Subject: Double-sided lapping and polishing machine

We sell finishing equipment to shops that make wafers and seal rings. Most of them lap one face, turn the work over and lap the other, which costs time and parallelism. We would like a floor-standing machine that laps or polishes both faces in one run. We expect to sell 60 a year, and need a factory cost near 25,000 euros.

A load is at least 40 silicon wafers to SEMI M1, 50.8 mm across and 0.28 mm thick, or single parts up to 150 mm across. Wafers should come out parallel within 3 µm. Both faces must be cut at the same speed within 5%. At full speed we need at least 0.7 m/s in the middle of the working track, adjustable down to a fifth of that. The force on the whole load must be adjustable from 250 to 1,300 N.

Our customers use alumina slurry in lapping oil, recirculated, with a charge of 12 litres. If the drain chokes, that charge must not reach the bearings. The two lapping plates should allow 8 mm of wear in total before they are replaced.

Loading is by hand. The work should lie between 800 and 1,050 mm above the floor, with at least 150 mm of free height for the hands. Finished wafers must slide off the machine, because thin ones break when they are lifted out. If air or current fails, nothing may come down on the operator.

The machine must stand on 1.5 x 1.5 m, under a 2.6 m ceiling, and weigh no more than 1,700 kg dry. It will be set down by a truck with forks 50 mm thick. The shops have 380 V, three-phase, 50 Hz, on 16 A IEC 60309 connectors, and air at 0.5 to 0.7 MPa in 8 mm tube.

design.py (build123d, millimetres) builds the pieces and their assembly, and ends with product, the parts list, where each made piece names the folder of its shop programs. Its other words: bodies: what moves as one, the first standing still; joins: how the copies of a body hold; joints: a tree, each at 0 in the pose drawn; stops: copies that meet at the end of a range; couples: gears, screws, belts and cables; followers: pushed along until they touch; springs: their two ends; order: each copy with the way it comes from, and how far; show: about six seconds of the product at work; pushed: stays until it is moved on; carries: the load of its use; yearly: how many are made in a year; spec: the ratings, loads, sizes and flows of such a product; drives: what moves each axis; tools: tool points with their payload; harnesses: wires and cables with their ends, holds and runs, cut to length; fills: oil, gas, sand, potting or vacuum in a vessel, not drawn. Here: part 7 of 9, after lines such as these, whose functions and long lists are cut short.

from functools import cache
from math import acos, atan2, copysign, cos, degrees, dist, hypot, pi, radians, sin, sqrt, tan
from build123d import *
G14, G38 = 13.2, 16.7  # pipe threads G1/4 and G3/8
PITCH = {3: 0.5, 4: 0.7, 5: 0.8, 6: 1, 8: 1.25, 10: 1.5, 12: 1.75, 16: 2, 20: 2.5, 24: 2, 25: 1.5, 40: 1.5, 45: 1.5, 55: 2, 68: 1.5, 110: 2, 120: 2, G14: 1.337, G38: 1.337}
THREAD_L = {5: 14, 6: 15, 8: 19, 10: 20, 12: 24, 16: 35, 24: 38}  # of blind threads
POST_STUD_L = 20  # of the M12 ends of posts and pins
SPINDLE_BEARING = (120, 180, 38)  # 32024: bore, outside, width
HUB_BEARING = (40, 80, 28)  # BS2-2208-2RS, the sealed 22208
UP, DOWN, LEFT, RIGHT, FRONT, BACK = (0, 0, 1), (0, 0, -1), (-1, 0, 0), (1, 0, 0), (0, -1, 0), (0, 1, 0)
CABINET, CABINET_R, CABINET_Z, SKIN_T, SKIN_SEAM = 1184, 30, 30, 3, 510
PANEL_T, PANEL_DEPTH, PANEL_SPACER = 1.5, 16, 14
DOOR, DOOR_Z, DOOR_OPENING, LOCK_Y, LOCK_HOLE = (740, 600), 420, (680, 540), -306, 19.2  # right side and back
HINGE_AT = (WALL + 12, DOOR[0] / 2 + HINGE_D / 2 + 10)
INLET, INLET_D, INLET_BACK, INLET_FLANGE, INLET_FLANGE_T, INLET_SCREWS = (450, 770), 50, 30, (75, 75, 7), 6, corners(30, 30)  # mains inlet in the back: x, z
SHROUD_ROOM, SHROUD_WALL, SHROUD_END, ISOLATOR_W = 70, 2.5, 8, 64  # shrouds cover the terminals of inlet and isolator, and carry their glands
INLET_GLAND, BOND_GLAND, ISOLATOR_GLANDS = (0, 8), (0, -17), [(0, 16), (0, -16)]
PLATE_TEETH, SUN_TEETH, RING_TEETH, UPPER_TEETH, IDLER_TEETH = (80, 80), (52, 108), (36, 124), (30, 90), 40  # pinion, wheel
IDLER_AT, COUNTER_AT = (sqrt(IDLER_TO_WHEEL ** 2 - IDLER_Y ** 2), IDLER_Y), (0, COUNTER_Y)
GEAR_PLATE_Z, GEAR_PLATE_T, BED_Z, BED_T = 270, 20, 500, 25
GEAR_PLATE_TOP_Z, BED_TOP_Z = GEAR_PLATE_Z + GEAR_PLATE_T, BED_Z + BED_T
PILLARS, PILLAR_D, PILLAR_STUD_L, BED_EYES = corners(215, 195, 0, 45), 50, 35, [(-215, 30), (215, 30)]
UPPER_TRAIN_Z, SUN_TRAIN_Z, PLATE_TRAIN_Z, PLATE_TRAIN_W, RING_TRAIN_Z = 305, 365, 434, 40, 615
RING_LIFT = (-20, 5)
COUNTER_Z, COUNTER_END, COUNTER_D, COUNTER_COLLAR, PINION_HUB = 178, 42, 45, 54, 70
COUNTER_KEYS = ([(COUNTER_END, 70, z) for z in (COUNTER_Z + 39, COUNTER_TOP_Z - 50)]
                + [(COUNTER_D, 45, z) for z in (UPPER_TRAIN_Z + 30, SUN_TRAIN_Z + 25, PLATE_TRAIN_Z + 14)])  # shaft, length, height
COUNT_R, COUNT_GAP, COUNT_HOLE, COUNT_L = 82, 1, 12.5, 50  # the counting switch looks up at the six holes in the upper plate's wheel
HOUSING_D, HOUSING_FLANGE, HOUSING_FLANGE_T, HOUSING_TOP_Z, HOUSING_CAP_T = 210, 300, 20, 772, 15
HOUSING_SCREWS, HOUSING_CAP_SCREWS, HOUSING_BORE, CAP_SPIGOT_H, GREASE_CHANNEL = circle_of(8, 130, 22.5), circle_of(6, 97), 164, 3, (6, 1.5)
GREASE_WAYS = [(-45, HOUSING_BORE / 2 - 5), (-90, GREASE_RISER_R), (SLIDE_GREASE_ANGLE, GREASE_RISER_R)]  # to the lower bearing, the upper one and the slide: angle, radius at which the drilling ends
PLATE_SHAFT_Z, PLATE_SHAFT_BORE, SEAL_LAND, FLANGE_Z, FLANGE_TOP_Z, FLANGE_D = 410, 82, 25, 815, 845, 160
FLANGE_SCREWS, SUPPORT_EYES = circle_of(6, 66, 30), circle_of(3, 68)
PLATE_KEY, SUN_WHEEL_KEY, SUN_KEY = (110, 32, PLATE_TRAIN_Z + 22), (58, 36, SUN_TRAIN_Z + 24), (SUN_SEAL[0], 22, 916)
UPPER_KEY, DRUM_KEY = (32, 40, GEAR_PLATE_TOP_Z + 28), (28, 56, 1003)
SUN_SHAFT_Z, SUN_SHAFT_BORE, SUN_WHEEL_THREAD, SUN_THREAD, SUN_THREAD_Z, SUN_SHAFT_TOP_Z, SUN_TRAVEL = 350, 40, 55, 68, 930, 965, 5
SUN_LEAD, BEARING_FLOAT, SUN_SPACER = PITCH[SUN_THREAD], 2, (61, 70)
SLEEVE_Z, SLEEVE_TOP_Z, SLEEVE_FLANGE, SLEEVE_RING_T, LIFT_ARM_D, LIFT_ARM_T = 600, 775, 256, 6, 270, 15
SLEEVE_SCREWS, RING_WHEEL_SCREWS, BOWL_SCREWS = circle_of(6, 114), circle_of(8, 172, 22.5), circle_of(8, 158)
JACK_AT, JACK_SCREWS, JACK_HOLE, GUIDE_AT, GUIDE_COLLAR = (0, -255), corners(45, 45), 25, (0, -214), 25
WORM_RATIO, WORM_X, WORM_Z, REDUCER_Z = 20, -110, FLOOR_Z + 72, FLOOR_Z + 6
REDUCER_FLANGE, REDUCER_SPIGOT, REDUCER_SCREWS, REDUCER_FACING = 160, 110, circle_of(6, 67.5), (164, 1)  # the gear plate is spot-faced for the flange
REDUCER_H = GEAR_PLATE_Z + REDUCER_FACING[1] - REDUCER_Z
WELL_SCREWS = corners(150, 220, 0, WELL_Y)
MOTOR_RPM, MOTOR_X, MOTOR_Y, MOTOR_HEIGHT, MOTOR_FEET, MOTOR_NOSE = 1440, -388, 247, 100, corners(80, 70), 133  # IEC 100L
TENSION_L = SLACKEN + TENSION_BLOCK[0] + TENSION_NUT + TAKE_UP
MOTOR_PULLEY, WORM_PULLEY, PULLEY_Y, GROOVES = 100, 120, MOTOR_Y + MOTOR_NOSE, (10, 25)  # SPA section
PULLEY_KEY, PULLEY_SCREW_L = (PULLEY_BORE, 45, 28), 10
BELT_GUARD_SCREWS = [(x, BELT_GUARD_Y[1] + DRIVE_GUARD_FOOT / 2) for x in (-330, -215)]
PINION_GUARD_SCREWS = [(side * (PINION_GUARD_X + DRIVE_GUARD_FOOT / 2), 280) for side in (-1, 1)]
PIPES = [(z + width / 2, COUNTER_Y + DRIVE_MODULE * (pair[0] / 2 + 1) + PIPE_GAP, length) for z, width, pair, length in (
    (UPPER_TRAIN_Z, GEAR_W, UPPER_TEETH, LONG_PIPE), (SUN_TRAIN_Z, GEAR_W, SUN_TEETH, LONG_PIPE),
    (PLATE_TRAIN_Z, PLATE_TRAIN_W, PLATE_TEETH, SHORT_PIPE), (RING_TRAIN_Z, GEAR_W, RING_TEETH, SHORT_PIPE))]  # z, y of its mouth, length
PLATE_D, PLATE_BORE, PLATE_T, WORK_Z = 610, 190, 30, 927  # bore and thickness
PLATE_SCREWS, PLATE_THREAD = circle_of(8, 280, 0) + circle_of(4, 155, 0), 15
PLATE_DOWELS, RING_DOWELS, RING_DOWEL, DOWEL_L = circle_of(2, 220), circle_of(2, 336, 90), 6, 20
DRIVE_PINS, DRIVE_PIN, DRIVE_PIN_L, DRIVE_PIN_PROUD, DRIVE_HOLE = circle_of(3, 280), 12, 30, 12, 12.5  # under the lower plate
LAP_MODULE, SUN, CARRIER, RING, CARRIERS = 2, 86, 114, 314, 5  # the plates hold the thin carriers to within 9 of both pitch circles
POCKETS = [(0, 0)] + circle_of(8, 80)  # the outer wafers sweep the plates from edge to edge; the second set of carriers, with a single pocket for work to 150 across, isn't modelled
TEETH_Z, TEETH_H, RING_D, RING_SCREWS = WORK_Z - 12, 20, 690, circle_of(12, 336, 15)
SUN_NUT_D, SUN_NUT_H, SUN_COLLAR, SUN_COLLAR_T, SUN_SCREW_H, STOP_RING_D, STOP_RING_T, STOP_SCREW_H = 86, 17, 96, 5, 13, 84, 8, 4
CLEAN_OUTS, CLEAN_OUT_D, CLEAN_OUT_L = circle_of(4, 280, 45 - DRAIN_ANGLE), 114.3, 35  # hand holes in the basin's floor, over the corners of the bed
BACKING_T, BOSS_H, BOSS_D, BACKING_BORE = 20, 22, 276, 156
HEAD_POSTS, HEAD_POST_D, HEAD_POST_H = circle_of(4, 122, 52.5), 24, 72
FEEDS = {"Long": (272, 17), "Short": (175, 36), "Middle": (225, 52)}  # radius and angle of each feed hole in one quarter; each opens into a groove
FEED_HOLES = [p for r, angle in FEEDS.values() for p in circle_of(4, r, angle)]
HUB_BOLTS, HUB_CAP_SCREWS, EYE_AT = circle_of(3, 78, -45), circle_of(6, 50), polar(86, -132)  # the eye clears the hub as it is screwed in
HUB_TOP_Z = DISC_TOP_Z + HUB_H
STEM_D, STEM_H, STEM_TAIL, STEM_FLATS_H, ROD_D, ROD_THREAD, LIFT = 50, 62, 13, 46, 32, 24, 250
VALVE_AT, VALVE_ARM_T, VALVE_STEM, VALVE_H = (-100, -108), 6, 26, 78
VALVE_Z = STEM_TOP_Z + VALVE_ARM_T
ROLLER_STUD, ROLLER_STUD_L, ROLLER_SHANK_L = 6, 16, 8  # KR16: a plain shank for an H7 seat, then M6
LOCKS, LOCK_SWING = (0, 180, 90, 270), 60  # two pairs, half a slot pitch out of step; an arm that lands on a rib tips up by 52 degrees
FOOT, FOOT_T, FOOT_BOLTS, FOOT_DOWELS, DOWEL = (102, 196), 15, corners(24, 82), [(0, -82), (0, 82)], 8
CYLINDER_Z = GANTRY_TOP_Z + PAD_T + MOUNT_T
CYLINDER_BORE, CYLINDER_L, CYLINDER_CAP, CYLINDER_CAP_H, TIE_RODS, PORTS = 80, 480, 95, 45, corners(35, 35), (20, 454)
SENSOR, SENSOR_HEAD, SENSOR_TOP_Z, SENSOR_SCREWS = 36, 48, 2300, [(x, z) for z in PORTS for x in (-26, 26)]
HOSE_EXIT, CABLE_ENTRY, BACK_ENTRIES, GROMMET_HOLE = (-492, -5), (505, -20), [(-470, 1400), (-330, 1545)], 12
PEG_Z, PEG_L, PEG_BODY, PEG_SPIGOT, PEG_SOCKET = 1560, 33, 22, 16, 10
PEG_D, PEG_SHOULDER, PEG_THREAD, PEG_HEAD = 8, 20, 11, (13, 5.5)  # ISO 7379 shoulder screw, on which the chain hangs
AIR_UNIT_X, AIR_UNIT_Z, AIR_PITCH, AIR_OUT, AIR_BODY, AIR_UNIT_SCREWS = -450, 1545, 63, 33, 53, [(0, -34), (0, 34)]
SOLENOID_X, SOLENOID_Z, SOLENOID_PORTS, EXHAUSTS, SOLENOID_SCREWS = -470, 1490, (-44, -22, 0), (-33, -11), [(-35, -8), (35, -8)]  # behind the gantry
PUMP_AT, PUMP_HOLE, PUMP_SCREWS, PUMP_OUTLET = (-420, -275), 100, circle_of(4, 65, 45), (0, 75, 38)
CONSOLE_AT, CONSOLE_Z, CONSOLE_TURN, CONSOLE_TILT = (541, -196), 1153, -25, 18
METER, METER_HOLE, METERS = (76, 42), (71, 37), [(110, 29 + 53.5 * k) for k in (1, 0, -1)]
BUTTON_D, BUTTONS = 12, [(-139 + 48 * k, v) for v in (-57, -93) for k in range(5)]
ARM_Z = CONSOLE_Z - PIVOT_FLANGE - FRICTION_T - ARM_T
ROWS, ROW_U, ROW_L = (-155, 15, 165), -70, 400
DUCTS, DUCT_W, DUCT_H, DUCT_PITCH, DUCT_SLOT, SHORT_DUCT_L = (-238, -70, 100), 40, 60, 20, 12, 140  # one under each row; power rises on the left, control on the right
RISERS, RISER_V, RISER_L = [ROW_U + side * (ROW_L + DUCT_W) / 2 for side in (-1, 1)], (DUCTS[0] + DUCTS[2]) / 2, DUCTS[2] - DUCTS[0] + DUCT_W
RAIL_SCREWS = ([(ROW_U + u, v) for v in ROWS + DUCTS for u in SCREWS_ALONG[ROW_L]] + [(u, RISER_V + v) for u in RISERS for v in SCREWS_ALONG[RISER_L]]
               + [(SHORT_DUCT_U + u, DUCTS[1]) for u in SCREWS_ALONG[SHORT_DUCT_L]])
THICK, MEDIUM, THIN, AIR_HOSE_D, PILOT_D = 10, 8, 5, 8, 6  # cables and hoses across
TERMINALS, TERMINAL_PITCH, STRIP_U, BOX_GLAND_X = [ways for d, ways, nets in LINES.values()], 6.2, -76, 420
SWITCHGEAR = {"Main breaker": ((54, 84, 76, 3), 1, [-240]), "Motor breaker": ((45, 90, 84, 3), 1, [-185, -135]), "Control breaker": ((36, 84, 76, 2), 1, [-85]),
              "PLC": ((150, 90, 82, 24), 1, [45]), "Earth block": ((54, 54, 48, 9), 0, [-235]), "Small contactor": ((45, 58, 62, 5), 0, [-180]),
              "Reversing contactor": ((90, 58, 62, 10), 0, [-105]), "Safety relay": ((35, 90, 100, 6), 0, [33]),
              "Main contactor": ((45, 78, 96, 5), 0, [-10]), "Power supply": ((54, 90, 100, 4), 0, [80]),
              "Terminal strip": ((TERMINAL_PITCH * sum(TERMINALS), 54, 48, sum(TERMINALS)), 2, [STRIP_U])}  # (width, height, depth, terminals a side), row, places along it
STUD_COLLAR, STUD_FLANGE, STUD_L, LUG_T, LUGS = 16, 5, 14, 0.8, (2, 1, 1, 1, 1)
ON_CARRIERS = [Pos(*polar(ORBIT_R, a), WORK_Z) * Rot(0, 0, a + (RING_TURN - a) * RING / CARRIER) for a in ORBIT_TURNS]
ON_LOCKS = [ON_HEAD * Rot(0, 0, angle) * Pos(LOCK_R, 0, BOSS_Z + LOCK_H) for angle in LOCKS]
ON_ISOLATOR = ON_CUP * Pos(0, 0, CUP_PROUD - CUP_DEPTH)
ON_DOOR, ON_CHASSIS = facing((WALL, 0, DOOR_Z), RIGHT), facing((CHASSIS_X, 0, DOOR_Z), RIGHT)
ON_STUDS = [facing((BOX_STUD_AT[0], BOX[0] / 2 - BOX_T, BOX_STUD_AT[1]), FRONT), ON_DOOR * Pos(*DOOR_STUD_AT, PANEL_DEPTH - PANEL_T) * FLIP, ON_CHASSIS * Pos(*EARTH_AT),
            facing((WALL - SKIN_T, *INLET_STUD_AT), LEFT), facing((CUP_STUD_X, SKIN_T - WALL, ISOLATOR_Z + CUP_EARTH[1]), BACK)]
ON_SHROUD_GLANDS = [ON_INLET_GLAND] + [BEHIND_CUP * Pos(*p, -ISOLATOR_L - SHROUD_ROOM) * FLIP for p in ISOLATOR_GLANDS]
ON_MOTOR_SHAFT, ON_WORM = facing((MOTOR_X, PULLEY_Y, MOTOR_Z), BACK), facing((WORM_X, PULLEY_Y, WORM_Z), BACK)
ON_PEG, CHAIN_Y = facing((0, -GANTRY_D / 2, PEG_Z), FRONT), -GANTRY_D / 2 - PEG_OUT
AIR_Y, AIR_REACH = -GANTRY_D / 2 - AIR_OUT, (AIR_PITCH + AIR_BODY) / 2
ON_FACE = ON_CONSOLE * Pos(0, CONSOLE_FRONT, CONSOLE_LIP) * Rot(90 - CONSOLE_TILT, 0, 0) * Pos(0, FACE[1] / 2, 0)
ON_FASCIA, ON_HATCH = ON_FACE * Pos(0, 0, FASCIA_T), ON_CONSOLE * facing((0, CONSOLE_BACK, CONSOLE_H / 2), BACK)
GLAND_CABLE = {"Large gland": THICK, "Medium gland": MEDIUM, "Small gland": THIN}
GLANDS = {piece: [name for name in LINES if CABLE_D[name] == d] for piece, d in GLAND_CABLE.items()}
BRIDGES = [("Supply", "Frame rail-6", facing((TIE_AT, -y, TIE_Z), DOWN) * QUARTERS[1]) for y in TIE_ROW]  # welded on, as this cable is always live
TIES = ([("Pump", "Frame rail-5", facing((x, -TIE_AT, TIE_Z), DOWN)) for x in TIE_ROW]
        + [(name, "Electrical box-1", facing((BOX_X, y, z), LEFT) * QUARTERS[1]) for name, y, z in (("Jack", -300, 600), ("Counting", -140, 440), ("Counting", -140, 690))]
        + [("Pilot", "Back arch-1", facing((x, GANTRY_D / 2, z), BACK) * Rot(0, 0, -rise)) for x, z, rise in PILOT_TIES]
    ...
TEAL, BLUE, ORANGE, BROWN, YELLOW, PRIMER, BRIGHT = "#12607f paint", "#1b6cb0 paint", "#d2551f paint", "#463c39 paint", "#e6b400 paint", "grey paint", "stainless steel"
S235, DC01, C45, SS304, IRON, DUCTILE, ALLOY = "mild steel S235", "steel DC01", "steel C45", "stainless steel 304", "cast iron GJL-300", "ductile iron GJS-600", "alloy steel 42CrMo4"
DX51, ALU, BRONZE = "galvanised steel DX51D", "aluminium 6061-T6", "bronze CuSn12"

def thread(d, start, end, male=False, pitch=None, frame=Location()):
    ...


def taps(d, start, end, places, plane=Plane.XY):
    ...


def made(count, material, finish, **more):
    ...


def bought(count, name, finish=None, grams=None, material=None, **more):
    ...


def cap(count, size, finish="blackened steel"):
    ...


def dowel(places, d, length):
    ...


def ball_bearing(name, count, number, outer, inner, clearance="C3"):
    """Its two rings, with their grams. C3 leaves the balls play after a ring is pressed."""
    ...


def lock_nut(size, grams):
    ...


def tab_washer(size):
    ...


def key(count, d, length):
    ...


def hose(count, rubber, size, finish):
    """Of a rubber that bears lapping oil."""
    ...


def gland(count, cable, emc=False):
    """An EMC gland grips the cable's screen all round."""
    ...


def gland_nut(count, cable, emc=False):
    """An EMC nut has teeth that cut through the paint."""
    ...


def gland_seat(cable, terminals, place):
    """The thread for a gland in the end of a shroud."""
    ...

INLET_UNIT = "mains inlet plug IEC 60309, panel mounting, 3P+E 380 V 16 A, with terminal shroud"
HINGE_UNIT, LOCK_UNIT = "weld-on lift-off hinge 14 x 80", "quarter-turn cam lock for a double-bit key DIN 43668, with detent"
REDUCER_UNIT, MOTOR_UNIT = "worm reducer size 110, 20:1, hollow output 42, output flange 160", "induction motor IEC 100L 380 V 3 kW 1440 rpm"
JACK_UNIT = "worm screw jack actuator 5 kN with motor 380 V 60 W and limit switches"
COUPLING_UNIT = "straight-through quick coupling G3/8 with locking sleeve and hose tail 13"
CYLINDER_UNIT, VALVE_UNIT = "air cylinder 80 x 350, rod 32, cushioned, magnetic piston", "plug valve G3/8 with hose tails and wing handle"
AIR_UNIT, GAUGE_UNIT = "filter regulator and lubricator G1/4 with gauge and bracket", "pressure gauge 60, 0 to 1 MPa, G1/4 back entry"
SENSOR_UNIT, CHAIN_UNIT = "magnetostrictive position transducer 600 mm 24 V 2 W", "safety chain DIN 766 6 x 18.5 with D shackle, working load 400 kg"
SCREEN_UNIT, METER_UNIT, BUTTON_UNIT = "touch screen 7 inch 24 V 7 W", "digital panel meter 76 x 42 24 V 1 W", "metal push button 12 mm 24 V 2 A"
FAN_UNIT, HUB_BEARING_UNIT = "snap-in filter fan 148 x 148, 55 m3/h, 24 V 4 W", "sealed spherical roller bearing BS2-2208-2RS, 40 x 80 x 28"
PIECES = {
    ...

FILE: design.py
    "Mains inlet": bought(1, INLET_UNIT, "#c81414 plastic", 130, "PA6"), "Shroud gland": gland(len(ON_SHROUD_GLANDS), THICK), "Bond gland": gland(1, THIN),
    "Inlet shroud": bought(1, INLET_UNIT, "grey plastic", 60, "PA6",
                           threads=[gland_seat(THICK, -INLET_BACK, INLET_GLAND), gland_seat(THIN, -INLET_BACK, BOND_GLAND), *taps(5, -SKIN_T, -SKIN_T - SHROUD_END, INLET_SCREWS)]),
    "Inlet screw": bought(len(INLET_SCREWS), "ISO7380 M5x16", BRIGHT),
    "Door": made(1, DC01, TEAL), "Door seal": bought(1, "self-adhesive hollow EPDM seal strip 15 x 17", "black rubber", 300, "rubber EPDM"),
    "Hinge pin": bought(2, HINGE_UNIT, TEAL, 65, S235), "Hinge socket": bought(2, HINGE_UNIT, TEAL, 45, S235),
    "Door lock": bought(1, LOCK_UNIT, "chrome", 40, "zinc", threads=[thread(19, 0, -PANEL_DEPTH, True, 1)]),
    "Door lock plug": bought(1, LOCK_UNIT, "chrome", 17, "zinc", threads=[thread(5, -PANEL_DEPTH - SKIN_T - 2.5, -PANEL_DEPTH - SKIN_T + 10)]),
    "Door lock cam": bought(1, "ramped lock tongue 42 with 8 square", "zinc steel", 29, "steel"), "Door lock screw": bought(1, "ISO7380 M5x10"),
    "Door lock nut": bought(1, "panel nut M19 x 1", "zinc steel", 6, "steel", threads=[thread(19, 0, 4, pitch=1)]),

    "Reducer": bought(1, REDUCER_UNIT, "#4f6f8f paint", 29000, "cast iron", threads=taps(10, REDUCER_H, REDUCER_H - THREAD_L[10], REDUCER_SCREWS)),
    "Reducer output": bought(1, REDUCER_UNIT, "steel", 6000, "steel"), "Reducer input": bought(1, REDUCER_UNIT, "steel", 2500, "steel"), "Reducer screw": cap(len(REDUCER_SCREWS), "M10x35"),
    "Motor slide": made(1, S235, "zinc steel"), "Slide washer": bought(4, "ISO7089 M10"), "Slide bolt": bought(4, "ISO4017 M10x25"),
    "Tension block": made(2, S235, TEAL), "Tension bolt": bought(2, f"ISO4017 M10x{TENSION_L}"), "Tension nut": bought(2, "ISO4035 M10"),
    "Motor": bought(1, MOTOR_UNIT, "#4f6f8f paint", 26000, "cast iron"), "Motor shaft": bought(1, MOTOR_UNIT, "steel", 9000, "steel"), "Motor bolt": bought(4, "ISO4017 M10x25"),
    "Motor pulley": made(1, C45, "blackened steel"), "Worm pulley": made(1, C45, "blackened steel"), "Pulley key": key(2, *PULLEY_KEY[:2]), "Pulley set screw": bought(2, "ISO4026 M6x10"),
    "Belt": bought(2, "V-belt SPA 907", "black rubber", 110, "rubber"),
    "Pillar": made(4, S235, "blackened steel"), "Pillar stud": bought(4, "threaded stud DIN 976 M12 x 35, 8.8", "zinc steel", material="steel", threads=[thread(12, 0, PILLAR_STUD_L, True)]),
    "Bed": made(1, S235, PRIMER, threads=taps(12, BED_T, 0, [GUIDE_AT])), "Bed screw": cap(4, "M16x55"),
    "Hanger": made(4, S235, "blackened steel"), "Hanger screw": cap(4, "M12x45"), "Gear plate": made(1, S235, PRIMER), "Gear plate screw": cap(4, "M12x40"),
    "Housing": made(1, IRON, "cast iron"), "Housing screw": cap(len(HOUSING_SCREWS), "M12x40"),
    **{name: bought(count, "grease nipple DIN 71412 M6", "zinc steel", 4, "steel", threads=[thread(6, 0, -4, True)])
       for name, count in (("Grease nipple", len(GREASE_WAYS)), ("Pipe nipple", len(PIPES)))},
    "Housing cap": made(1, S235, "blackened steel"), "Housing cap screw": cap(len(HOUSING_CAP_SCREWS), "M6x20"),
    "Housing seal": bought(1, "shaft seal NBR 140 x 170 x 12", "black rubber", 130, "rubber NBR"),
    "Spindle bearing cup": bought(2, "taper roller bearing 32024", "steel", 1150, "steel"), "Spindle bearing cone": bought(2, "taper roller bearing 32024", "steel", 2150, "steel"),
    "Plate shaft": made(1, C45, "steel"), "Grease ring": bought(1, "metal sealing ring 32024 XAV", "zinc steel", material="steel"),
    "Spindle tab washer": tab_washer(SPINDLE_BEARING[0]), "Spindle nut": lock_nut(SPINDLE_BEARING[0], 1080), "Plate wheel key": key(1, *PLATE_KEY[:2]),
    "Plate wheel": made(1, C45, "steel"), "Plate wheel tab washer": tab_washer(PLATE_KEY[0]), "Plate wheel nut": lock_nut(PLATE_KEY[0], 960),
    **ball_bearing("Sun", 2, 6012, 220, 200), "Sun spacer": made(1, S235, "blackened steel"),
    "Sun shaft": made(1, C45, "steel", threads=[thread(SUN_THREAD, SUN_SHAFT_TOP_Z - SUN_SHAFT_Z, SUN_THREAD_Z + 4 - SUN_SHAFT_Z, True, SUN_LEAD)]),
    "Sun wheel key": key(1, *SUN_WHEEL_KEY[:2]), "Sun drive wheel": made(1, C45, "steel"), "Sun wheel tab washer": tab_washer(SUN_WHEEL_THREAD), "Sun wheel nut": lock_nut(SUN_WHEEL_THREAD, 160),
    **ball_bearing("Centre", 2, 6006, 65, 55),
    "Centre shaft": made(1, C45, "steel"), "Upper wheel key": key(1, *UPPER_KEY[:2]), "Upper wheel": made(1, C45, "steel"),
    "Centre washer": made(2, S235, "blackened steel"), "Shaft end screw": cap(3, "M10x25"), "Foot retainer": made(1, S235, "blackened steel"), "Foot retainer screw": cap(3, "M5x16"),
    "Shaft end lock washer": bought(3, "wedge lock washer pair DIN 25201 M10", "zinc steel", material="steel"),
    "Countershaft": made(1, C45, "steel"), **ball_bearing("Counter", 1, 6209, 220, 200),
    "Counter retainer": made(1, S235, "blackened steel"), "Counter retainer screw": cap(4, "M6x16"),
    "Counter end key": key(2, *COUNTER_KEYS[0][:2]), "Pinion key": key(3, *COUNTER_KEYS[2][:2]),
    "Plate pinion": made(1, C45, "steel"), "Sun pinion": made(1, C45, "steel"), "Upper pinion": made(1, C45, "steel"), "Ring pinion": made(1, C45, "steel"),
    "Pinion tab washer": tab_washer(COUNTER_D), "Pinion nut": lock_nut(COUNTER_D, 120), "Counter washer": made(1, S235, "blackened steel"),
    "Idler stud": made(1, C45, "steel"), "Idler nut": bought(1, "ISO7040 M16"), "Idler": made(1, C45, "steel"), "Idler spacer": made(1, S235, "blackened steel"),
    **ball_bearing("Idler", 2, 6004, 39, 30), "Stud washer": made(2, S235, "blackened steel"), "Stud screw": cap(2, "M8x16"),
    "Counting switch": bought(1, "inductive proximity switch M12 x 50, 24 V 0.2 W", "chrome", 30, "brass", threads=[thread(12, 0, COUNT_L, True, 1)]),
    "Counting switch nut": bought(2, "sensor nut M12 x 1", "chrome", 4, "brass", threads=[thread(12, 0, 4, pitch=1)]),
    "Ring switch": bought(1, "inductive proximity switch M12 x 50, range 4, normally open, 24 V 0.2 W", "chrome", 30, "brass", threads=[thread(12, 0, COUNT_L, True, 1)]),
    "Ring switch nut": bought(2, "sensor nut M12 x 1", "chrome", 4, "brass", threads=[thread(12, 0, 4, pitch=1)]), "Switch plate screw": cap(2, "M6x16"),
    "Lift bush": bought(2, "acetal-lined wrapped bush with grease pockets ISO 3547 210 x 215 x 60", "bronze", material="bronze"),
    "Guide bush": bought(1, "sintered bronze bush 16 x 20 x 15", "bronze", material="bronze"),
    "Lift sleeve": made(1, IRON, "cast iron"), "Lift arm": made(1, S235, PRIMER), "Sleeve screw": cap(len(SLEEVE_SCREWS), "M6x20"),
    "Guide pin": made(1, C45, "steel", threads=[thread(12, -2 * PITCH[12], -POST_STUD_L, True)]),
    **ball_bearing("Ring", 2, 61848, 2200, 2300, "CN"),
    "Sleeve ring": made(1, S235, "blackened steel"), "Sleeve ring screw": cap(len(SLEEVE_SCREWS), "M6x16"),
    "Ring hub": made(1, IRON, PRIMER), "Ring drive wheel": made(1, ALLOY, "steel"), "Ring wheel screw": cap(len(RING_WHEEL_SCREWS), "M6x25"),
    "Jack": bought(1, JACK_UNIT, "#4f6f8f paint", 5200, "aluminium", threads=taps(8, 0, -14, JACK_SCREWS)),
    "Jack ram": bought(1, JACK_UNIT, "steel", 480, "steel", threads=[thread(12, SLEEVE_Z - LIFT_ARM_T - BED_Z, SLEEVE_Z - LIFT_ARM_T - BED_Z + 30, True)]),
    "Jack screw": cap(4, "M8x35"), "Jack nut": bought(1, "ISO7040 M12"),
    "Belt guard": made(1, DC01, YELLOW), "Belt guard front": made(1, DC01, YELLOW), "Belt guard screw": cap(len(BELT_GUARD_SCREWS), "M6x12"),
    "Gear guard": made(1, DC01, YELLOW), "Gear guard lid": made(1, DC01, YELLOW), "Gear guard front": made(1, DC01, YELLOW), "Gear guard screw": cap(4, "M6x12"),
    "Long grease pipe": made(2, S235, YELLOW), "Short grease pipe": made(2, S235, YELLOW),
    "Pinion guard": made(1, DC01, YELLOW), "Pinion guard screw": cap(len(PINION_GUARD_SCREWS), "M6x12"),

    "Basin floor": made(1, SS304, BRIGHT), "Basin wall": made(1, SS304, BRIGHT), "Basin inner wall": made(1, SS304, BRIGHT), "Drain stub": made(1, SS304, BRIGHT),
    "Drain hose": hose(1, "NBR", "46 x 38", "black rubber"), "Drain hose clip": bought(1, "hose clip 40-50", BRIGHT, 11, SS304, flexible=True),
    "Splash guard": made(1, SS304, "chrome"), "Guard trim": bought(1, "edge trim strip NBR for 1.5 sheet", "#d9432a plastic", 160, "rubber NBR"),
    "Ring bowl": made(1, IRON, PRIMER), "Bowl screw": cap(len(BOWL_SCREWS), "M8x30", BRIGHT), "Ring gear": made(1, ALLOY, "steel"), "Ring gear screw": cap(len(RING_SCREWS), "M6x25", BRIGHT),
    "Plate support": made(1, IRON, PRIMER), "Support screw": cap(len(FLANGE_SCREWS), "M10x40", BRIGHT), "Sun seal": bought(1, "shaft seal NBR 75 x 95 x 10", "black rubber", 40, "rubber NBR"),
    "Support washer": bought(len(FLANGE_SCREWS), "copper sealing washer DIN 7603 A 10 x 16", "copper", material="copper"),
    "Lower plate": made(1, DUCTILE, "cast iron"), "Drive pin": dowel(DRIVE_PINS, DRIVE_PIN, DRIVE_PIN_L),
    "Ring gear dowel": dowel(RING_DOWELS, RING_DOWEL, DOWEL_L), "Upper plate dowel": dowel(PLATE_DOWELS, DOWEL, DOWEL_L),
    "Sun key": key(1, *SUN_KEY[:2]), "Sun gear": made(1, ALLOY, "steel"), "Sun nut": made(1, BRONZE, "bronze", threads=[thread(SUN_THREAD, 0, SUN_NUT_H, pitch=SUN_LEAD)]),
    "Sun set screw": bought(1, "set screw M5 x 8 with brass tip", BRIGHT, material=SS304, threads=[thread(5, 0, -8, True)]),
    "Sun keeper": made(1, SS304, BRIGHT), "Keeper screw": cap(4, "M5x12", BRIGHT),
    "Stop ring": made(1, SS304, BRIGHT, threads=[thread(SUN_THREAD, 0, STOP_RING_T)]), "Stop ring screw": bought(1, "ISO4026 M3x8", BRIGHT),
    "Drum key": key(1, *DRUM_KEY[:2]), "Drum": made(1, C45, "#4a1f1c paint"),

    "Carrier": made(CARRIERS, "spring steel", "blackened steel"), "Wafer": bought(CARRIERS * len(POCKETS), "silicon wafer 50.8 x 0.28", "chrome", 1.3, "silicon", prop=True),

    "Upper plate": made(1, DUCTILE, "cast iron"), "Backing": made(1, IRON, BLUE, threads=taps(12, BACKING_T + BOSS_H, BACKING_T + BOSS_H - THREAD_L[12], HEAD_POSTS)),
    "Upper plate screw": cap(len(PLATE_SCREWS), "M10x20", BRIGHT), "Head post": made(4, S235, TEAL, threads=[thread(12, -2 * PITCH[12], -POST_STUD_L, True)]),
    "Suspension disc": made(1, S235, TEAL), "Disc screw": cap(4, "M10x25"), "Trough": made(1, SS304, "chrome"), "Trough screw": cap(4, "M5x12", BRIGHT),
    **{name: bought(len(FEED_HOLES), "hose barb M10 x 7", BRIGHT, 8, SS304, threads=[thread(10, 0, -7, True)]) for name in ("Feed barb", "Trough barb")},
    **{name + " drop tube": hose(4, "PU", f"10 x 7, {name.lower()}", "#d5dde6 plastic") for name in FEEDS},
    "Hub": made(1, DUCTILE, TEAL), "Hub screw": cap(3, "M16x40"), "Eye bolt": bought(1, "eye bolt DIN 580 M10", "zinc steel", 110, "steel", threads=[thread(10, 0, -17, True)]),
    "Hub cap": made(1, S235, TEAL), "Hub cap screw": cap(len(HUB_CAP_SCREWS), "M8x25"),
    "Hub bearing outer": bought(1, HUB_BEARING_UNIT, "steel", 310, "steel"), "Hub bearing inner": bought(1, HUB_BEARING_UNIT, "steel", 260, "steel"),
    "Stem": made(1, C45, TEAL, threads=[thread(ROD_THREAD, STEM_H, STEM_H - THREAD_L[ROD_THREAD])]), "Stem tab washer": tab_washer(HUB_BEARING[0]), "Stem nut": lock_nut(HUB_BEARING[0], 85),
    "Lock bracket": made(4, C45, BLUE), "Lock pin": bought(4, "ISO2338 6x24"), "Lock screw": cap(8, "M6x16"), "Lock arm": made(4, C45, "#6b2a22 paint"),
    "Lock roller": bought(4, "cam follower KR16, sealed", "steel", 19, "steel", threads=[thread(ROLLER_STUD, -ROLLER_SHANK_L, -ROLLER_STUD_L, True)]),
    "Lock spring": made(4, SS304, BRIGHT), "Cap bush": made(1, BRONZE, "bronze"),
    "Valve arm": made(1, SS304, BRIGHT), "Rod nut": bought(1, "ISO4035 M24x2", "zinc steel"),
    "Slurry valve": bought(1, VALVE_UNIT, "brass", 190, "brass", threads=[thread(G38, 0, -13, True)]), "Slurry handle": bought(1, VALVE_UNIT, "#1f9a4c paint", 35, "brass"),
    "Valve nut": bought(1, "back nut G3/8", "brass", 10, "brass", threads=[thread(G38, 0, 6)]), "Spout hose": hose(1, "PU", "18 x 13", "#8c94c8 plastic"),

    "Front arch": made(1, S235, TEAL), "Back arch": made(1, S235, TEAL), "Gantry soffit": made(1, S235, TEAL), "Gantry top": made(1, S235, TEAL),
    "Gantry left side": made(1, S235, TEAL), "Gantry right side": made(1, S235, TEAL), "Gantry foot": made(2, S235, TEAL),
    "Gantry screw": cap(8, "M12x30", TEAL), "Gantry dowel": bought(4, "ISO2338 8x30"), "Cylinder pad": made(1, S235, TEAL),
    "Cylinder flange": made(1, ALU, "aluminium"), "Flange screw": cap(4, "M10x20"), "Cylinder screw": cap(4, "M10x25"),
    "Flange washer": bought(4, "heavy washer DIN 7349 10.5 x 25 x 4", "zinc steel", material="steel"),
    "Cylinder barrel": bought(1, CYLINDER_UNIT, "aluminium", 1600, "aluminium"),
    "Cylinder": bought(1, CYLINDER_UNIT, "#2e3034 paint", 3000, "aluminium",
                       threads=taps(10, 0, 20, TIE_RODS) + taps(G38, -CYLINDER_CAP / 2, 11 - CYLINDER_CAP / 2, [(0, z) for z in PORTS], Plane.YZ)
                       + taps(5, CYLINDER_CAP / 2, CYLINDER_CAP / 2 - 10, SENSOR_SCREWS, Plane.XZ)),
    "Piston rod": bought(1, CYLINDER_UNIT, "chrome", 3700, "steel", threads=[thread(ROD_THREAD, -32, 20, True)]),
    "Cylinder throttle": bought(1, "one-way exhaust throttle G3/8 for tube 8", "black plastic", 35, "brass", threads=[thread(G38, 0, -7, True)]),
    "Blocking valve": bought(1, "piloted 2/2 blocking valve, normally closed, with exhaust throttle G3/8 for tube 8, pilot tube 6", "black plastic", 65, "brass", threads=[thread(G38, 0, -7, True)]),
    "Transducer": bought(1, SENSOR_UNIT, "aluminium", 1100, "aluminium"), "Transducer cap": bought(1, SENSOR_UNIT, "black plastic", 25, "PA6"), "Transducer screw": cap(4, "M5x12"),
    "Cylinder cover": made(1, DC01, BROWN), "Cover floor": made(1, DC01, BROWN), "Cover lid": made(1, DC01, BROWN), "Cover screw": cap(2, "M5x12", BRIGHT),
    "Chain peg": made(1, S235, TEAL), "Peg screw": bought(1, "shoulder screw ISO 7379 8 x 20, 12.9", "blackened steel", material="steel", threads=[thread(6, 0, -PEG_THREAD, True)]),
    "Chain": bought(1, CHAIN_UNIT, BRIGHT, 145, SS304), "Shackle": bought(1, CHAIN_UNIT, BRIGHT, 27, SS304),

    "Air unit": bought(1, AIR_UNIT, "#cfcabb paint", 620, "aluminium", threads=[t for side in (-1, 1) for t in taps(G14, side * AIR_REACH, side * (AIR_REACH - 10), [(-AIR_OUT, 0)], Plane.YZ)]),
    "Air knob": bought(1, AIR_UNIT, "black plastic", 30, "acetal"), "Filter bowl": bought(1, AIR_UNIT, "aluminium", 70, "aluminium"), "Oiler bowl": bought(1, AIR_UNIT, "aluminium", 65, "aluminium"),
    "Supply gauge": bought(1, AIR_UNIT, "chrome", 45, "steel"), "Supply dial": bought(1, AIR_UNIT, "white paint", 2, "aluminium"), "Supply needle": bought(1, AIR_UNIT, "black paint", 0.2, "aluminium"),
    "Air unit screw": cap(2, "M6x12"), "Air elbow": bought(1, "push-in elbow G1/4 for tube 8", "black plastic", 22, "brass", threads=[thread(G14, 0, -7, True)]),
    "Air tee": bought(1, "push-in run tee G1/4 for tube 8", "black plastic", 30, "brass", threads=[thread(G14, 0, -7, True)]),
    "Pilot elbow": bought(1, "push-in elbow G1/4 for tube 6", "black plastic", 20, "brass", threads=[thread(G14, 0, -7, True)]),
    "Air fitting": bought(6, "push-in fitting G1/4 for tube 8", "chrome", 16, "brass", threads=[thread(G14, 0, -7, True)]),
    "Solenoid valve": bought(1, "twin 3/2 solenoid valve G1/4, both normally closed, spring return, 24 V 3 W", "aluminium", 380, "aluminium",
                             threads=taps(G14, -18, -8, [(-x, 14) for x in SOLENOID_PORTS], Plane.XZ) + taps(G14, 18, 8, [(-x, 14) for x in EXHAUSTS], Plane.XZ)),
    "Silencer": bought(len(EXHAUSTS), "sintered silencer G1/4", "bronze", 14, "bronze", threads=[thread(G14, 0, -7, True)]),
    "Solenoid screw": cap(2, "M4x35"), "Gauge block": made(1, ALU, "black anodised aluminium"), "Block screw": cap(2, "M5x50"),
    "Hose lug": made(1, S235, TEAL), "Hose clip": bought(1, "P-clip 18", "zinc steel", 10, "steel"), "Clip screw": bought(1, "ISO7380 M5x10", "zinc steel"),
    "Gauge": bought(2, GAUGE_UNIT, "black paint", 95, "steel", threads=[thread(G14, 0, -9, True)]), "Gauge dial": bought(2, GAUGE_UNIT, "#d0d2d6 paint", 5, "aluminium"),
    "Gauge needle": bought(2, GAUGE_UNIT, "black paint", 0.4, "aluminium"),
    "Proportional regulator": bought(1, "flanged relieving proportional pressure valve 0 to 0.7 MPa with port seals and pressure output, 24 V 3 W", "dark grey paint", 150, "aluminium"),
    "Regulator": bought(1, "flanged precision regulator with return flow and port seals, 0.005 to 0.2 MPa", "dark grey paint", 120, "aluminium"), "Regulator screw": cap(4, "M4x30"),
    "Tank shell": made(1, SS304, BRIGHT), "Tank end": made(2, SS304, BRIGHT), "Tank lid": made(1, SS304, BRIGHT), "Strainer": bought(1, "slotted strainer basket 60 x 110", BRIGHT, material=SS304),
    "Pump": bought(1, "immersion slurry pump with stirring bypass 380 V 90 W, outlet G3/8, M12 S-coded power connector", "#4f6f8f paint", 5500, SS304,
                   threads=taps(G38, PUMP_OUTLET[2], PUMP_OUTLET[2] - 11, [PUMP_OUTLET[:2]])),
    "Coupling plug": bought(1, COUPLING_UNIT, BRIGHT, 35, SS304, threads=[thread(G38, 0, -8, True)]), "Coupling socket": bought(1, COUPLING_UNIT, BRIGHT, 110, SS304),
    "Slurry hose end": hose(2, "PU", "18 x 13, end of the feed line", "#8c94c8 plastic"),  # the lengths of the Slurry hose that lie on its tails
    "Slurry hose clip": bought(2, "hose clip 12-22", BRIGHT, material=SS304, flexible=True),
    "Pump screw": cap(4, "M6x20", BRIGHT), "Pump nut": bought(4, "CLINCH M6", BRIGHT, material="stainless steel 17-4PH"),  # the hardened kind, for stainless sheet

    "Console arm": made(1, S235, TEAL), "Friction washer": bought(1, "friction washer 13 x 34 x 2", "black plastic", 2, "PA6"),
    "Swivel knob": bought(1, "fluted clamping knob M10", "aluminium", 100, "aluminium", threads=[thread(10, 0, -23)]),
    "Console pivot": made(1, S235, TEAL), "Swivel stop pin": bought(1, "ISO2338 8x20"),
    "Console shell": made(1, DC01, TEAL), "Console side": made(2, DC01, TEAL), "Console face": made(1, DC01, TEAL), "Console fascia": made(1, SS304, BRIGHT),
    "Console hatch": made(1, DC01, TEAL), "Hatch nut": bought(4, "CLINCH M4"),
    "Hatch screw": bought(4, "ISO7380 M4x8", BRIGHT), "Screen": bought(1, SCREEN_UNIT, "black plastic", 480, "ABS"), "Screen glass": bought(1, SCREEN_UNIT, "#34363a plastic", 35, "glass"),
    "Meter": bought(len(METERS), METER_UNIT, "black plastic", 40, "ABS"),
    **{name: bought(count, f"{BUTTON_UNIT}, normally {state}", "chrome", 12, SS304, threads=[thread(BUTTON_D, 0, -14, True, 0.75)])
       for name, count, state in (("Button", len(BUTTONS) - 1, "open"), ("Stop button", 1, "closed"))},
    "Button nut": bought(len(BUTTONS), "panel nut M12 x 0.75", "chrome", 2, SS304, threads=[thread(BUTTON_D, 0, 2.5, pitch=0.75)]),
    "Console gland": bought(1, "conduit gland M25", "black plastic", 14, "PA6", threads=[thread(25, 0, -9, True, 1.5)]),
    "Console gland nut": bought(1, "gland nut M25", "black plastic", 3, "PA6", threads=[thread(25, 0, 5, pitch=1.5)]),
    "Conduit elbow": bought(1, "conduit elbow M25", "black plastic", 25, "PA6", threads=[thread(25, 0, -8, True, 1.5)]),

    "Electrical box": made(1, DC01, TEAL), "Chassis boss": made(4, S235, TEAL), "Chassis": made(1, DX51, "zinc steel"), "Chassis screw": cap(4, "M6x12"),
    "DIN rail": bought(len(ROWS), "top-hat rail 35 x 7.5", "zinc steel", 160, "steel"), "Rail screw": bought(len(RAIL_SCREWS), "ISO7380 M4x8"),
    **{name + part: bought(count, f"slotted wiring duct{part} {DUCT_W} x {DUCT_H}, {length} long", "grey plastic", material="PVC")
       for name, count, length in (("Duct", len(DUCTS), ROW_L), ("Rising duct", len(RISERS), RISER_L), ("Short duct", 1, SHORT_DUCT_L)) for part in ("", " cover")},
    "Earth block": bought(1, "rail earth terminal block 9 x 4 mm2", "#6fae2c plastic", 120, "PA6"),
    "Main breaker": bought(1, "circuit breaker 3-pole C16 400 V", "white plastic", 330, "PA6"), "Motor breaker": bought(2, "motor protection breaker 400 V 0.25 to 0.4 A", "grey plastic", 260, "PA6"),
    "Control breaker": bought(1, "circuit breaker 2-pole C2 400 V", "white plastic", 220, "PA6"), "Power supply": bought(1, "rail power supply 380 V to 24 V 2.5 A", "aluminium", 400, "aluminium"),
    "Main contactor": bought(1, "contactor 3-pole 400 V 18 A, coil 24 V", "grey plastic", 490, "PA6"), "PLC": bought(1, "PLC 24 V 8 W, 24 inputs, 16 outputs, 2 analogue in, 2 out", "dark grey plastic", 600, "ABS"),
    "Small contactor": bought(1, "mini contactor 3-pole 400 V 6 A, coil 24 V", "grey plastic", 220, "PA6"),
    "Reversing contactor": bought(1, "reversing mini contactor pair 3-pole 400 V 6 A, coils 24 V, mechanically and electrically interlocked", "grey plastic", 460, "PA6"),
    "Safety relay": bought(1, "safety relay 24 V 2 W with manual reset, one contact instant and one delayed 3 s", "#e6b400 plastic", 240, "PA6"),
    "Terminal strip": bought(1, f"rail terminals {sum(TERMINALS)} x 4 mm2", "grey plastic", 530, "PA6"),
    "Inverter": bought(1, "frequency inverter 380 V 4 kW with safe torque off", "dark grey plastic", 2100, "ABS"), "Inverter screw": cap(4, "M4x10"),
    "Relay board": made(1, "FR4", "green"), "Board spacer": bought(5, "spacer 3.2 x 7 x 8", "white plastic", 0.3, "PA6"), "Board screw": cap(5, "M3x16"),
    "Earth stud": bought(len(ON_STUDS), "earthing weld stud M6 with collar", "copper", 10, S235, threads=[thread(6, STUD_FLANGE, STUD_L, True)]), "Earth nut": bought(len(ON_STUDS), "ISO4032 M6"),
    "Fan": bought(1, FAN_UNIT, "black plastic", 160, "PBT-GF30"), "Fan grille": bought(1, FAN_UNIT, "grey plastic", 80, "ABS"),
    "Outlet grille": bought(1, "snap-in outlet filter 148 x 148", "grey plastic", 80, "ABS"),
    "Door switch": bought(1, "door interlock switch 24 V 2 A", "#c81414 plastic", 60, "PA6"), "Door switch screw": cap(2, "M4x10"), "Door switch nut": bought(2, "CLINCH M4"),
    **{piece: gland(len(GLANDS[piece]), d, emc=d == THIN) for piece, d in GLAND_CABLE.items()}, "EMC gland": gland(1, THICK, emc=True),
    **{piece + " nut": gland_nut(len(GLANDS[piece]), d, emc=d == THIN) for piece, d in GLAND_CABLE.items()}, "EMC gland nut": gland_nut(1, THICK, emc=True),
    "Tie bridge": bought(len(BRIDGES), "weld-on cable tie bridge 28 x 8", TEAL, material=S235),
    "Tie mount": bought(len(TIES), "self-adhesive cable tie mount 28 x 28", "white plastic", 2, "PA6"),

    "Well cover": made(1, DC01, TEAL), "Well cover screw": bought(len(WELL_SCREWS), "ISO7380 M6x12", BRIGHT), "Switch plate": made(1, S235, "zinc steel"),
    "Drip skirt": made(1, SS304, "chrome"), "Foot seal": bought(2, "bead of oil-proof polyurethane sealant", "grey rubber", material="rubber PU"),
    "Clean-out stub": made(len(CLEAN_OUTS), SS304, BRIGHT), "Clean-out cap": bought(len(CLEAN_OUTS), "NBR end cap for pipe 114", "black rubber", material="rubber NBR"),
    "Clean-out clip": bought(len(CLEAN_OUTS), "hose clip 110-130", BRIGHT, 35, SS304, flexible=True),
    "Guide rod": made(1, SS304, BRIGHT), "Guide rod screw": cap(1, "M10x25", BRIGHT), "Rod guide": made(1, BRONZE, "bronze"), "Rod guide screw": cap(2, "M6x50", BRIGHT),
    "Cover grommet": bought(1, "grommet 5 x 12 for 1.5 sheet", "black rubber", 1, "rubber NBR"), "Gantry grommet": bought(len(BACK_ENTRIES), "grommet 5 x 12 for 6 plate", "black rubber", 1.5, "rubber NBR"),
    "Oval grommet": bought(2, "oval grommet 50 x 24 for 6 plate", "black rubber", 5, "rubber NBR"),
}


def every(*names):
    """All copies of the pieces named; a name with a number, or a group, stands for itself."""
    return [copy for name in names for copy in ([f"{name}-{k + 1}" for k in range(PIECES[name][0])] if name in PIECES else [name])]


def some(name, *numbers):
    return [f"{name}-{k}" for k in numbers]


def joined(kind, *pairs):
    """Joins the copies of each first name to those of the second, shared out in their order."""
    lists = [[every(side) if isinstance(side, str) else side for side in pair] for pair in pairs]
    return [[copy, others[k * len(others) // len(ones)], kind] for ones, others in lists for k, copy in enumerate(ones)]


def put(way, travel, *names):
    """One step for each name or list of copies, all from the same side."""
    return [{"put": every(name) if isinstance(name, str) else name, "from": list(way), "travel": travel} for name in names]


def led(name, *moves):
    return [{"put": every(name) if isinstance(name, str) else name, "path": [list(Vector(way) * travel) for way, travel in moves]}]


def laid(how, *names):
    return [{"put": [copy], "in_place": how} for copy in every(*names)]


def group(name, *steps):
    return [{"group": name, "steps": [step for part in steps for step in part]}]


def first(*names):
    return [{"put": every(*names)}]


def rings(name, number):
    return [f"{name} bearing outer-{number}", f"{name} bearing inner-{number}"]


def mounts_on(piece):
    return [copy for copy, (name, host, place) in zip(every("Tie mount"), TIES) if host == piece]


def gland_of(line):
    return next(f"{piece}-{names.index(line) + 1}" for piece, names in GLANDS.items() if line in names)


def point(place, x=0, y=0, z=0):
    return list((place * Pos(x, y, z)).position)


def way(place, local=UP):
    return list((place * Pos(local)).position - place.position)


def hinge(name, on, at, axis=UP, **more):
    return {"name": name, "type": "hinge", "on": on, "moves": name, "at": list(at), "axis": list(axis), **more}


def slide(name, on, at, travel, **more):
    return {"name": name, "type": "slide", "on": on, "moves": name, "at": list(at), "axis": list(UP), "range": list(travel), **more}


def geared(follows, drive, ratio, *between, **more):
    return {"follows": follows, "drive": drive, "ratio": ratio, "between": list(between), **more}


# Turns for one turn of the lower plate
SUN_RATE, RING_RATE = SUN_TEETH[0] / SUN_TEETH[1], RING_TEETH[0] / RING_TEETH[1]
ORBIT_RATE = (SUN * SUN_RATE + RING * RING_RATE) / (SUN + RING)
SPIN_RATE = (ORBIT_RATE - SUN_RATE) * SUN / CARRIER
PLATE_RPM = MOTOR_RPM * MOTOR_PULLEY / WORM_PULLEY / WORM_RATIO
LIFT_FORCE = 2100
FIVE, FOUR = range(1, CARRIERS + 1), range(1, 5)

BODIES = {
    "frame": ["Floor plate-1"],
    "lower plate": every("Lower plate", "Plate support", "Drive pin", "Support washer", "Support screw", "Sun seal", "Plate shaft", "Spindle bearing cone", "Spindle nut", "Plate wheel key", "Plate wheel",
                         "Plate wheel nut", "Sun bearing outer", "Grease ring", "Spindle tab washer", "Plate wheel tab washer"),
    "countershaft": every("Countershaft", "Reducer output", "Counter bearing inner", "Counter end key", "Pinion key", "Plate pinion", "Sun pinion", "Upper pinion", "Ring pinion", "Pinion nut",
                          "Pinion tab washer", "Counter washer", "Shaft end lock washer-3", "Shaft end screw-3"),
    "worm": every("Reducer input", "Worm pulley", "Pulley key-2", "Pulley set screw-2"),
    "motor": every("Motor shaft", "Motor pulley", "Pulley key-1", "Pulley set screw-1"),
    "idler": every("Idler", "Idler bearing outer"),
    "sun": every("Sun shaft", "Sun spacer", "Sun bearing inner", "Sun wheel key", "Sun drive wheel", "Sun wheel tab washer", "Sun wheel nut", "Sun key", "Stop ring", "Stop ring screw", "Centre bearing outer-2"),
    "sun height": every("Sun gear", "Sun keeper", "Keeper screw"),
    "sun nut": every("Sun nut", "Sun set screw"),
    "drum": every("Centre shaft", "Centre bearing inner", "Upper wheel key", "Upper wheel", "Centre washer", *some("Shaft end lock washer", 1, 2), *some("Shaft end screw", 1, 2),
                  "Drum key", "Drum"),
    "ring lift": every("Lift sleeve", "Lift bush", "Lift arm", "Guide bush", "Sleeve screw", "Ring bearing inner", "Sleeve ring", "Sleeve ring screw", "Jack ram", "Jack nut"),
    "ring": every("Ring hub", "Ring bearing outer", "Ring drive wheel", "Ring wheel screw", "Ring bowl", "Bowl screw", "Ring gear", "Ring gear screw", "Ring gear dowel"),
    "orbit": every("Wafer")[:CARRIERS],
    **{f"carrier {k}": [f"Carrier-{k}"] + every("Wafer")[CARRIERS + k - 1::CARRIERS] for k in FIVE},
    "head lift": every("Piston rod", "Rod nut", "Valve arm", "Guide rod", "Guide rod screw", "Stem", "Stem tab washer", "Stem nut", "Hub bearing inner", "Slurry valve", "Valve nut", "Spout hose",
                       "Slurry hose end-2", "Slurry hose clip-2"),
    "upper plate": every("Upper plate", "Backing", "Upper plate screw", "Head post", "Suspension disc", "Disc screw", "Trough", "Trough screw", "Feed barb", "Trough barb", "Long drop tube",
                         "Short drop tube", "Middle drop tube", "Hub", "Hub screw", "Eye bolt", "Hub cap", "Hub cap screw", "Hub bearing outer", "Lock bracket", "Lock pin", "Lock screw",
                         "Lock spring", "Cap bush", "Upper plate dowel"),
    **{f"lock {k}": [f"Lock arm-{k}", f"Lock roller-{k}"] for k in FOUR},
    "slurry valve": every("Slurry handle"),
    "chain": every("Chain", "Shackle"),
    "console": every("Console shell", "Console side", "Console face", "Console fascia", "Console hatch", "Hatch screw", "Hatch nut", "Console pivot", "Swivel stop pin", "Swivel knob",
                     "Screen", "Screen glass", "Meter", "Button", "Stop button", "Button nut", "Console gland", "Console gland nut"),
    "door": every("Door", "Door seal", "Outlet grille", "Hinge socket", "Door lock", "Door lock nut", "Earth stud-2", "Earth nut-2"),
    "door lock": every("Door lock plug", "Door lock cam", "Door lock screw"),
    "isolator": every("Isolator knob"),
}

JOINTS = [
    hinge("lower plate", "frame", (0, 0, HOUSING_TOP_Z)),
    hinge("countershaft", "frame", (*COUNTER_AT, BED_TOP_Z)),
    hinge("worm", "frame", point(ON_WORM), BACK),
    hinge("motor", "frame", point(ON_MOTOR_SHAFT), BACK),
    hinge("idler", "frame", (*IDLER_AT, UPPER_TRAIN_Z)),
    hinge("sun", "frame", (0, 0, FLANGE_TOP_Z)),  # its bearings sit in the turning plate shaft
    slide("sun height", "sun", (0, 0, TEETH_Z), (-SUN_TRAVEL, SUN_TRAVEL)),
    hinge("sun nut", "sun height", (0, 0, TEETH_Z + TEETH_H), range=[side * 360 * SUN_TRAVEL / SUN_LEAD for side in (-1, 1)], holds_by=["Sun set screw-1", "Sun shaft-1"]),
    hinge("drum", "frame", (0, 0, GEAR_PLATE_TOP_Z)),
    slide("ring lift", "frame", (0, 0, SLEEVE_Z), RING_LIFT),
    hinge("ring", "ring lift", (0, 0, RING_TRAIN_Z)),
    hinge("orbit", "frame", (0, 0, WORK_Z)),
    *[hinge(f"carrier {k}", "orbit", point(place)) for k, place in zip(FIVE, ON_CARRIERS)],
    slide("head lift", "frame", (0, 0, CYLINDER_Z), (0, LIFT)),
    hinge("upper plate", "head lift", (0, 0, HUB_TOP_Z)),
    *[hinge(f"lock {k}", "upper plate", point(place), way(place, BACK), range=[0, LOCK_SWING]) for k, place in zip(FOUR, ON_LOCKS)],
    hinge("slurry valve", "head lift", (*VALVE_AT, VALVE_Z + VALVE_STEM), FRONT, range=[-90, 0], holds_by=["Slurry handle-1", "Slurry valve-1"]),
    hinge("chain", "frame", (0, CHAIN_Y, PEG_Z), FRONT, slack=True),
    hinge("console", "frame", (*CONSOLE_AT, ARM_Z), range=[0, -CONSOLE_TURN], holds_by=["Swivel knob-1", "Console arm-1"]),
    hinge("door", "frame", (*HINGE_AT, DOOR_Z), range=[0, 180], after={"door lock": 90}, holds_by="hand", lifts_off=True),
    hinge("door lock", "door", point(ON_DOOR, LOCK_Y), RIGHT, range=[0, 90], holds_by=["Door lock plug-1", "Door lock-1"]),
    hinge("isolator", "frame", point(ON_ISOLATOR), FRONT, range=[0, 90], holds_by=["Isolator knob-1", "Isolator-1"]),
]

COUPLES = [
    geared("countershaft", "lower plate", -PLATE_TEETH[1] / PLATE_TEETH[0], "Plate pinion-1", "Plate wheel-1"),
    geared("worm", "countershaft", WORM_RATIO, "Reducer input-1", "Reducer output-1", unit=True),
    {"follows": "motor", "drive": "worm", "between": ["Motor pulley-1", "Worm pulley-1"], "belt": "Belt-1"},  # the second belt shares the pull
    geared("sun", "countershaft", -SUN_RATE, "Sun drive wheel-1", "Sun pinion-1"),
    geared("ring", "countershaft", -RING_RATE, "Ring drive wheel-1", "Ring pinion-1"),
    geared("idler", "countershaft", -UPPER_TEETH[0] / IDLER_TEETH, "Idler-1", "Upper pinion-1"),
    geared("drum", "idler", -IDLER_TEETH / UPPER_TEETH[1], "Upper wheel-1", "Idler-1"),
    geared("sun height", "sun nut", SUN_LEAD / 360, "Sun shaft-1", "Sun nut-1"),
    geared("orbit", "sun", ORBIT_RATE / SUN_RATE, "Carrier-1", "Sun gear-1", planet=True),
    *[geared(f"carrier {k}", "sun", SPIN_RATE / SUN_RATE, f"Carrier-{k}", "Sun gear-1", planet=True) for k in FIVE],
]

DROP_TUBES = every(*[name + " drop tube" for name in FEEDS])
JOINS = (
    joined("weld", (some("Frame rail", 1, 5, 2, 6, 3, 7, 4, 8), "Frame post"), (some("Frame rail", 4, 8, 1, 5, 2, 6, 3, 7), "Frame post"), ("Bearer", "Frame rail-1"), ("Bearer", "Frame rail-3"),
           ("Foot gusset", some("Frame rail", 1, 2, 3, 4)), ("Foot gusset", some("Frame rail", 4, 1, 2, 3)), (every("Bearer", "Tension block", *some("Frame rail", *FOUR)), "Floor plate"),
           (some("Frame rail", 5, 6, 7, 8), "Deck"), (some("Frame rail", 1, 5, 2, 6, 3, 7, 4, 8), every("Front skin", "Right skin", "Back skin", "Left skin")),
           ("Electrical box", "Right skin"), ("Chassis boss", "Electrical box"), ("Hinge pin", "Right skin"), ("Hinge socket", "Door"), ("Panel spacer", every("End panel", "Side panel")),
           (every("Basin wall", "Basin inner wall", "Drain stub", "Clean-out stub"), "Basin floor"), ("Drip skirt", "Splash guard"), ("Basin wall", "Table cover"), ("Tank end", "Tank shell"),
           *[(every("Gantry soffit", "Gantry top", "Gantry left side", "Gantry right side", "Gantry foot"), plate) for plate in ("Front arch", "Back arch")],
           (every("Cylinder pad", "Hose lug"), "Gantry top"), (every("Chain peg", "Console arm"), "Front arch"), (every("Cover floor", "Cover lid"), "Cylinder cover"),
           ("Belt guard front", "Belt guard"), (every("Gear guard lid", "Long grease pipe"), "Gear guard"), ("Short grease pipe", every("Gear guard", "Pinion guard")),
           (every("Console side", "Console pivot"), "Console shell"), ("Console side", "Console face"), ("Tie bridge", "Frame rail-6"),
           ("Earth stud", every("Electrical box", "Door", "Chassis", "Right skin", "Front skin")))
    + joined("press", ("Spindle bearing cup", "Housing"), ("Spindle bearing cone", "Plate shaft"), ("Sun bearing outer", "Plate shaft"), ("Sun bearing inner", "Sun shaft"),
             ("Centre bearing outer-1", "Gear plate"), ("Centre bearing inner-2", "Centre shaft"), ("Counter bearing inner", "Countershaft"),
             ("Idler bearing outer", "Idler"), ("Ring bearing outer", "Ring hub"), ("Ring bearing inner", "Lift sleeve"),
             ("Hub bearing outer", "Hub"), ("Hub bearing inner", "Stem"), ("Cap bush", "Hub cap"), ("Housing seal", "Housing cap"), ("Sun seal", "Plate support"), ("Sun key", "Sun shaft"),
             ("Lift bush", "Lift sleeve"), ("Guide bush", "Lift arm"), ("Lock pin", "Lock bracket"), ("Gantry dowel", "Deck"), ("Swivel stop pin", "Console pivot"),
             ("Ring gear dowel", "Ring bowl"), ("Drive pin", "Plate support"), ("Upper plate dowel", "Backing"),
             (DROP_TUBES, "Feed barb"), (DROP_TUBES, "Trough barb"), ("Spout hose", "Slurry valve"), ("Slurry hose end", every("Coupling socket", "Slurry valve")), ("Clean-out cap", "Clean-out stub"),
             ("Drain hose", "Drain stub"), ("Guard trim", "Splash guard"),
             ("Panel nut", every("Front skin", "Back skin", "Left skin", "Left skin")), ("Cup nut", "Front skin"), ("Pump nut", "Tank lid"), ("Hatch nut", "Console shell"),
             ("Door switch nut", "Electrical box"))
    + joined("snap", ("Panel pull", every("End panel", "Side panel")), *[(every("Screen", "Meter"), sheet) for sheet in ("Console face", "Console fascia")],
             ("Cover grommet", "Cylinder cover"), ("Gantry grommet", "Back arch"), ("Oval grommet", "Gantry top"), *[(name + " cover", name) for name in ("Duct", "Rising duct", "Short duct")],
             ("Fan grille", "Electrical box"), ("Outlet grille", "Door"), *[(name, f"DIN rail-{row + 1}") for name, (sizes, row, places) in SWITCHGEAR.items()])
    + joined("clamp", ("Drain hose clip", "Drain hose"), ("Slurry hose clip", "Slurry hose end"), ("Clean-out clip", "Clean-out cap"))
    + joined("glue", ("Door seal", "Door"), ("Foot seal", "Gantry foot"), ("Foot seal", "Table cover"), ("Console fascia", "Console face"), ("Tie mount", [host for name, host, place in TIES]))
    + joined("rests", ("Lower plate", "Plate support"), ("Splash guard", "Table cover"), ("Tank shell", "Floor plate"), ("Tank lid", "Tank shell"), ("Strainer", "Tank lid"))
    + joined("linked", ("Shackle", "Chain"))
)

OUT_OF_FACE, BEHIND_CONSOLE = way(ON_FACE), way(ON_HATCH)
ORDER = (
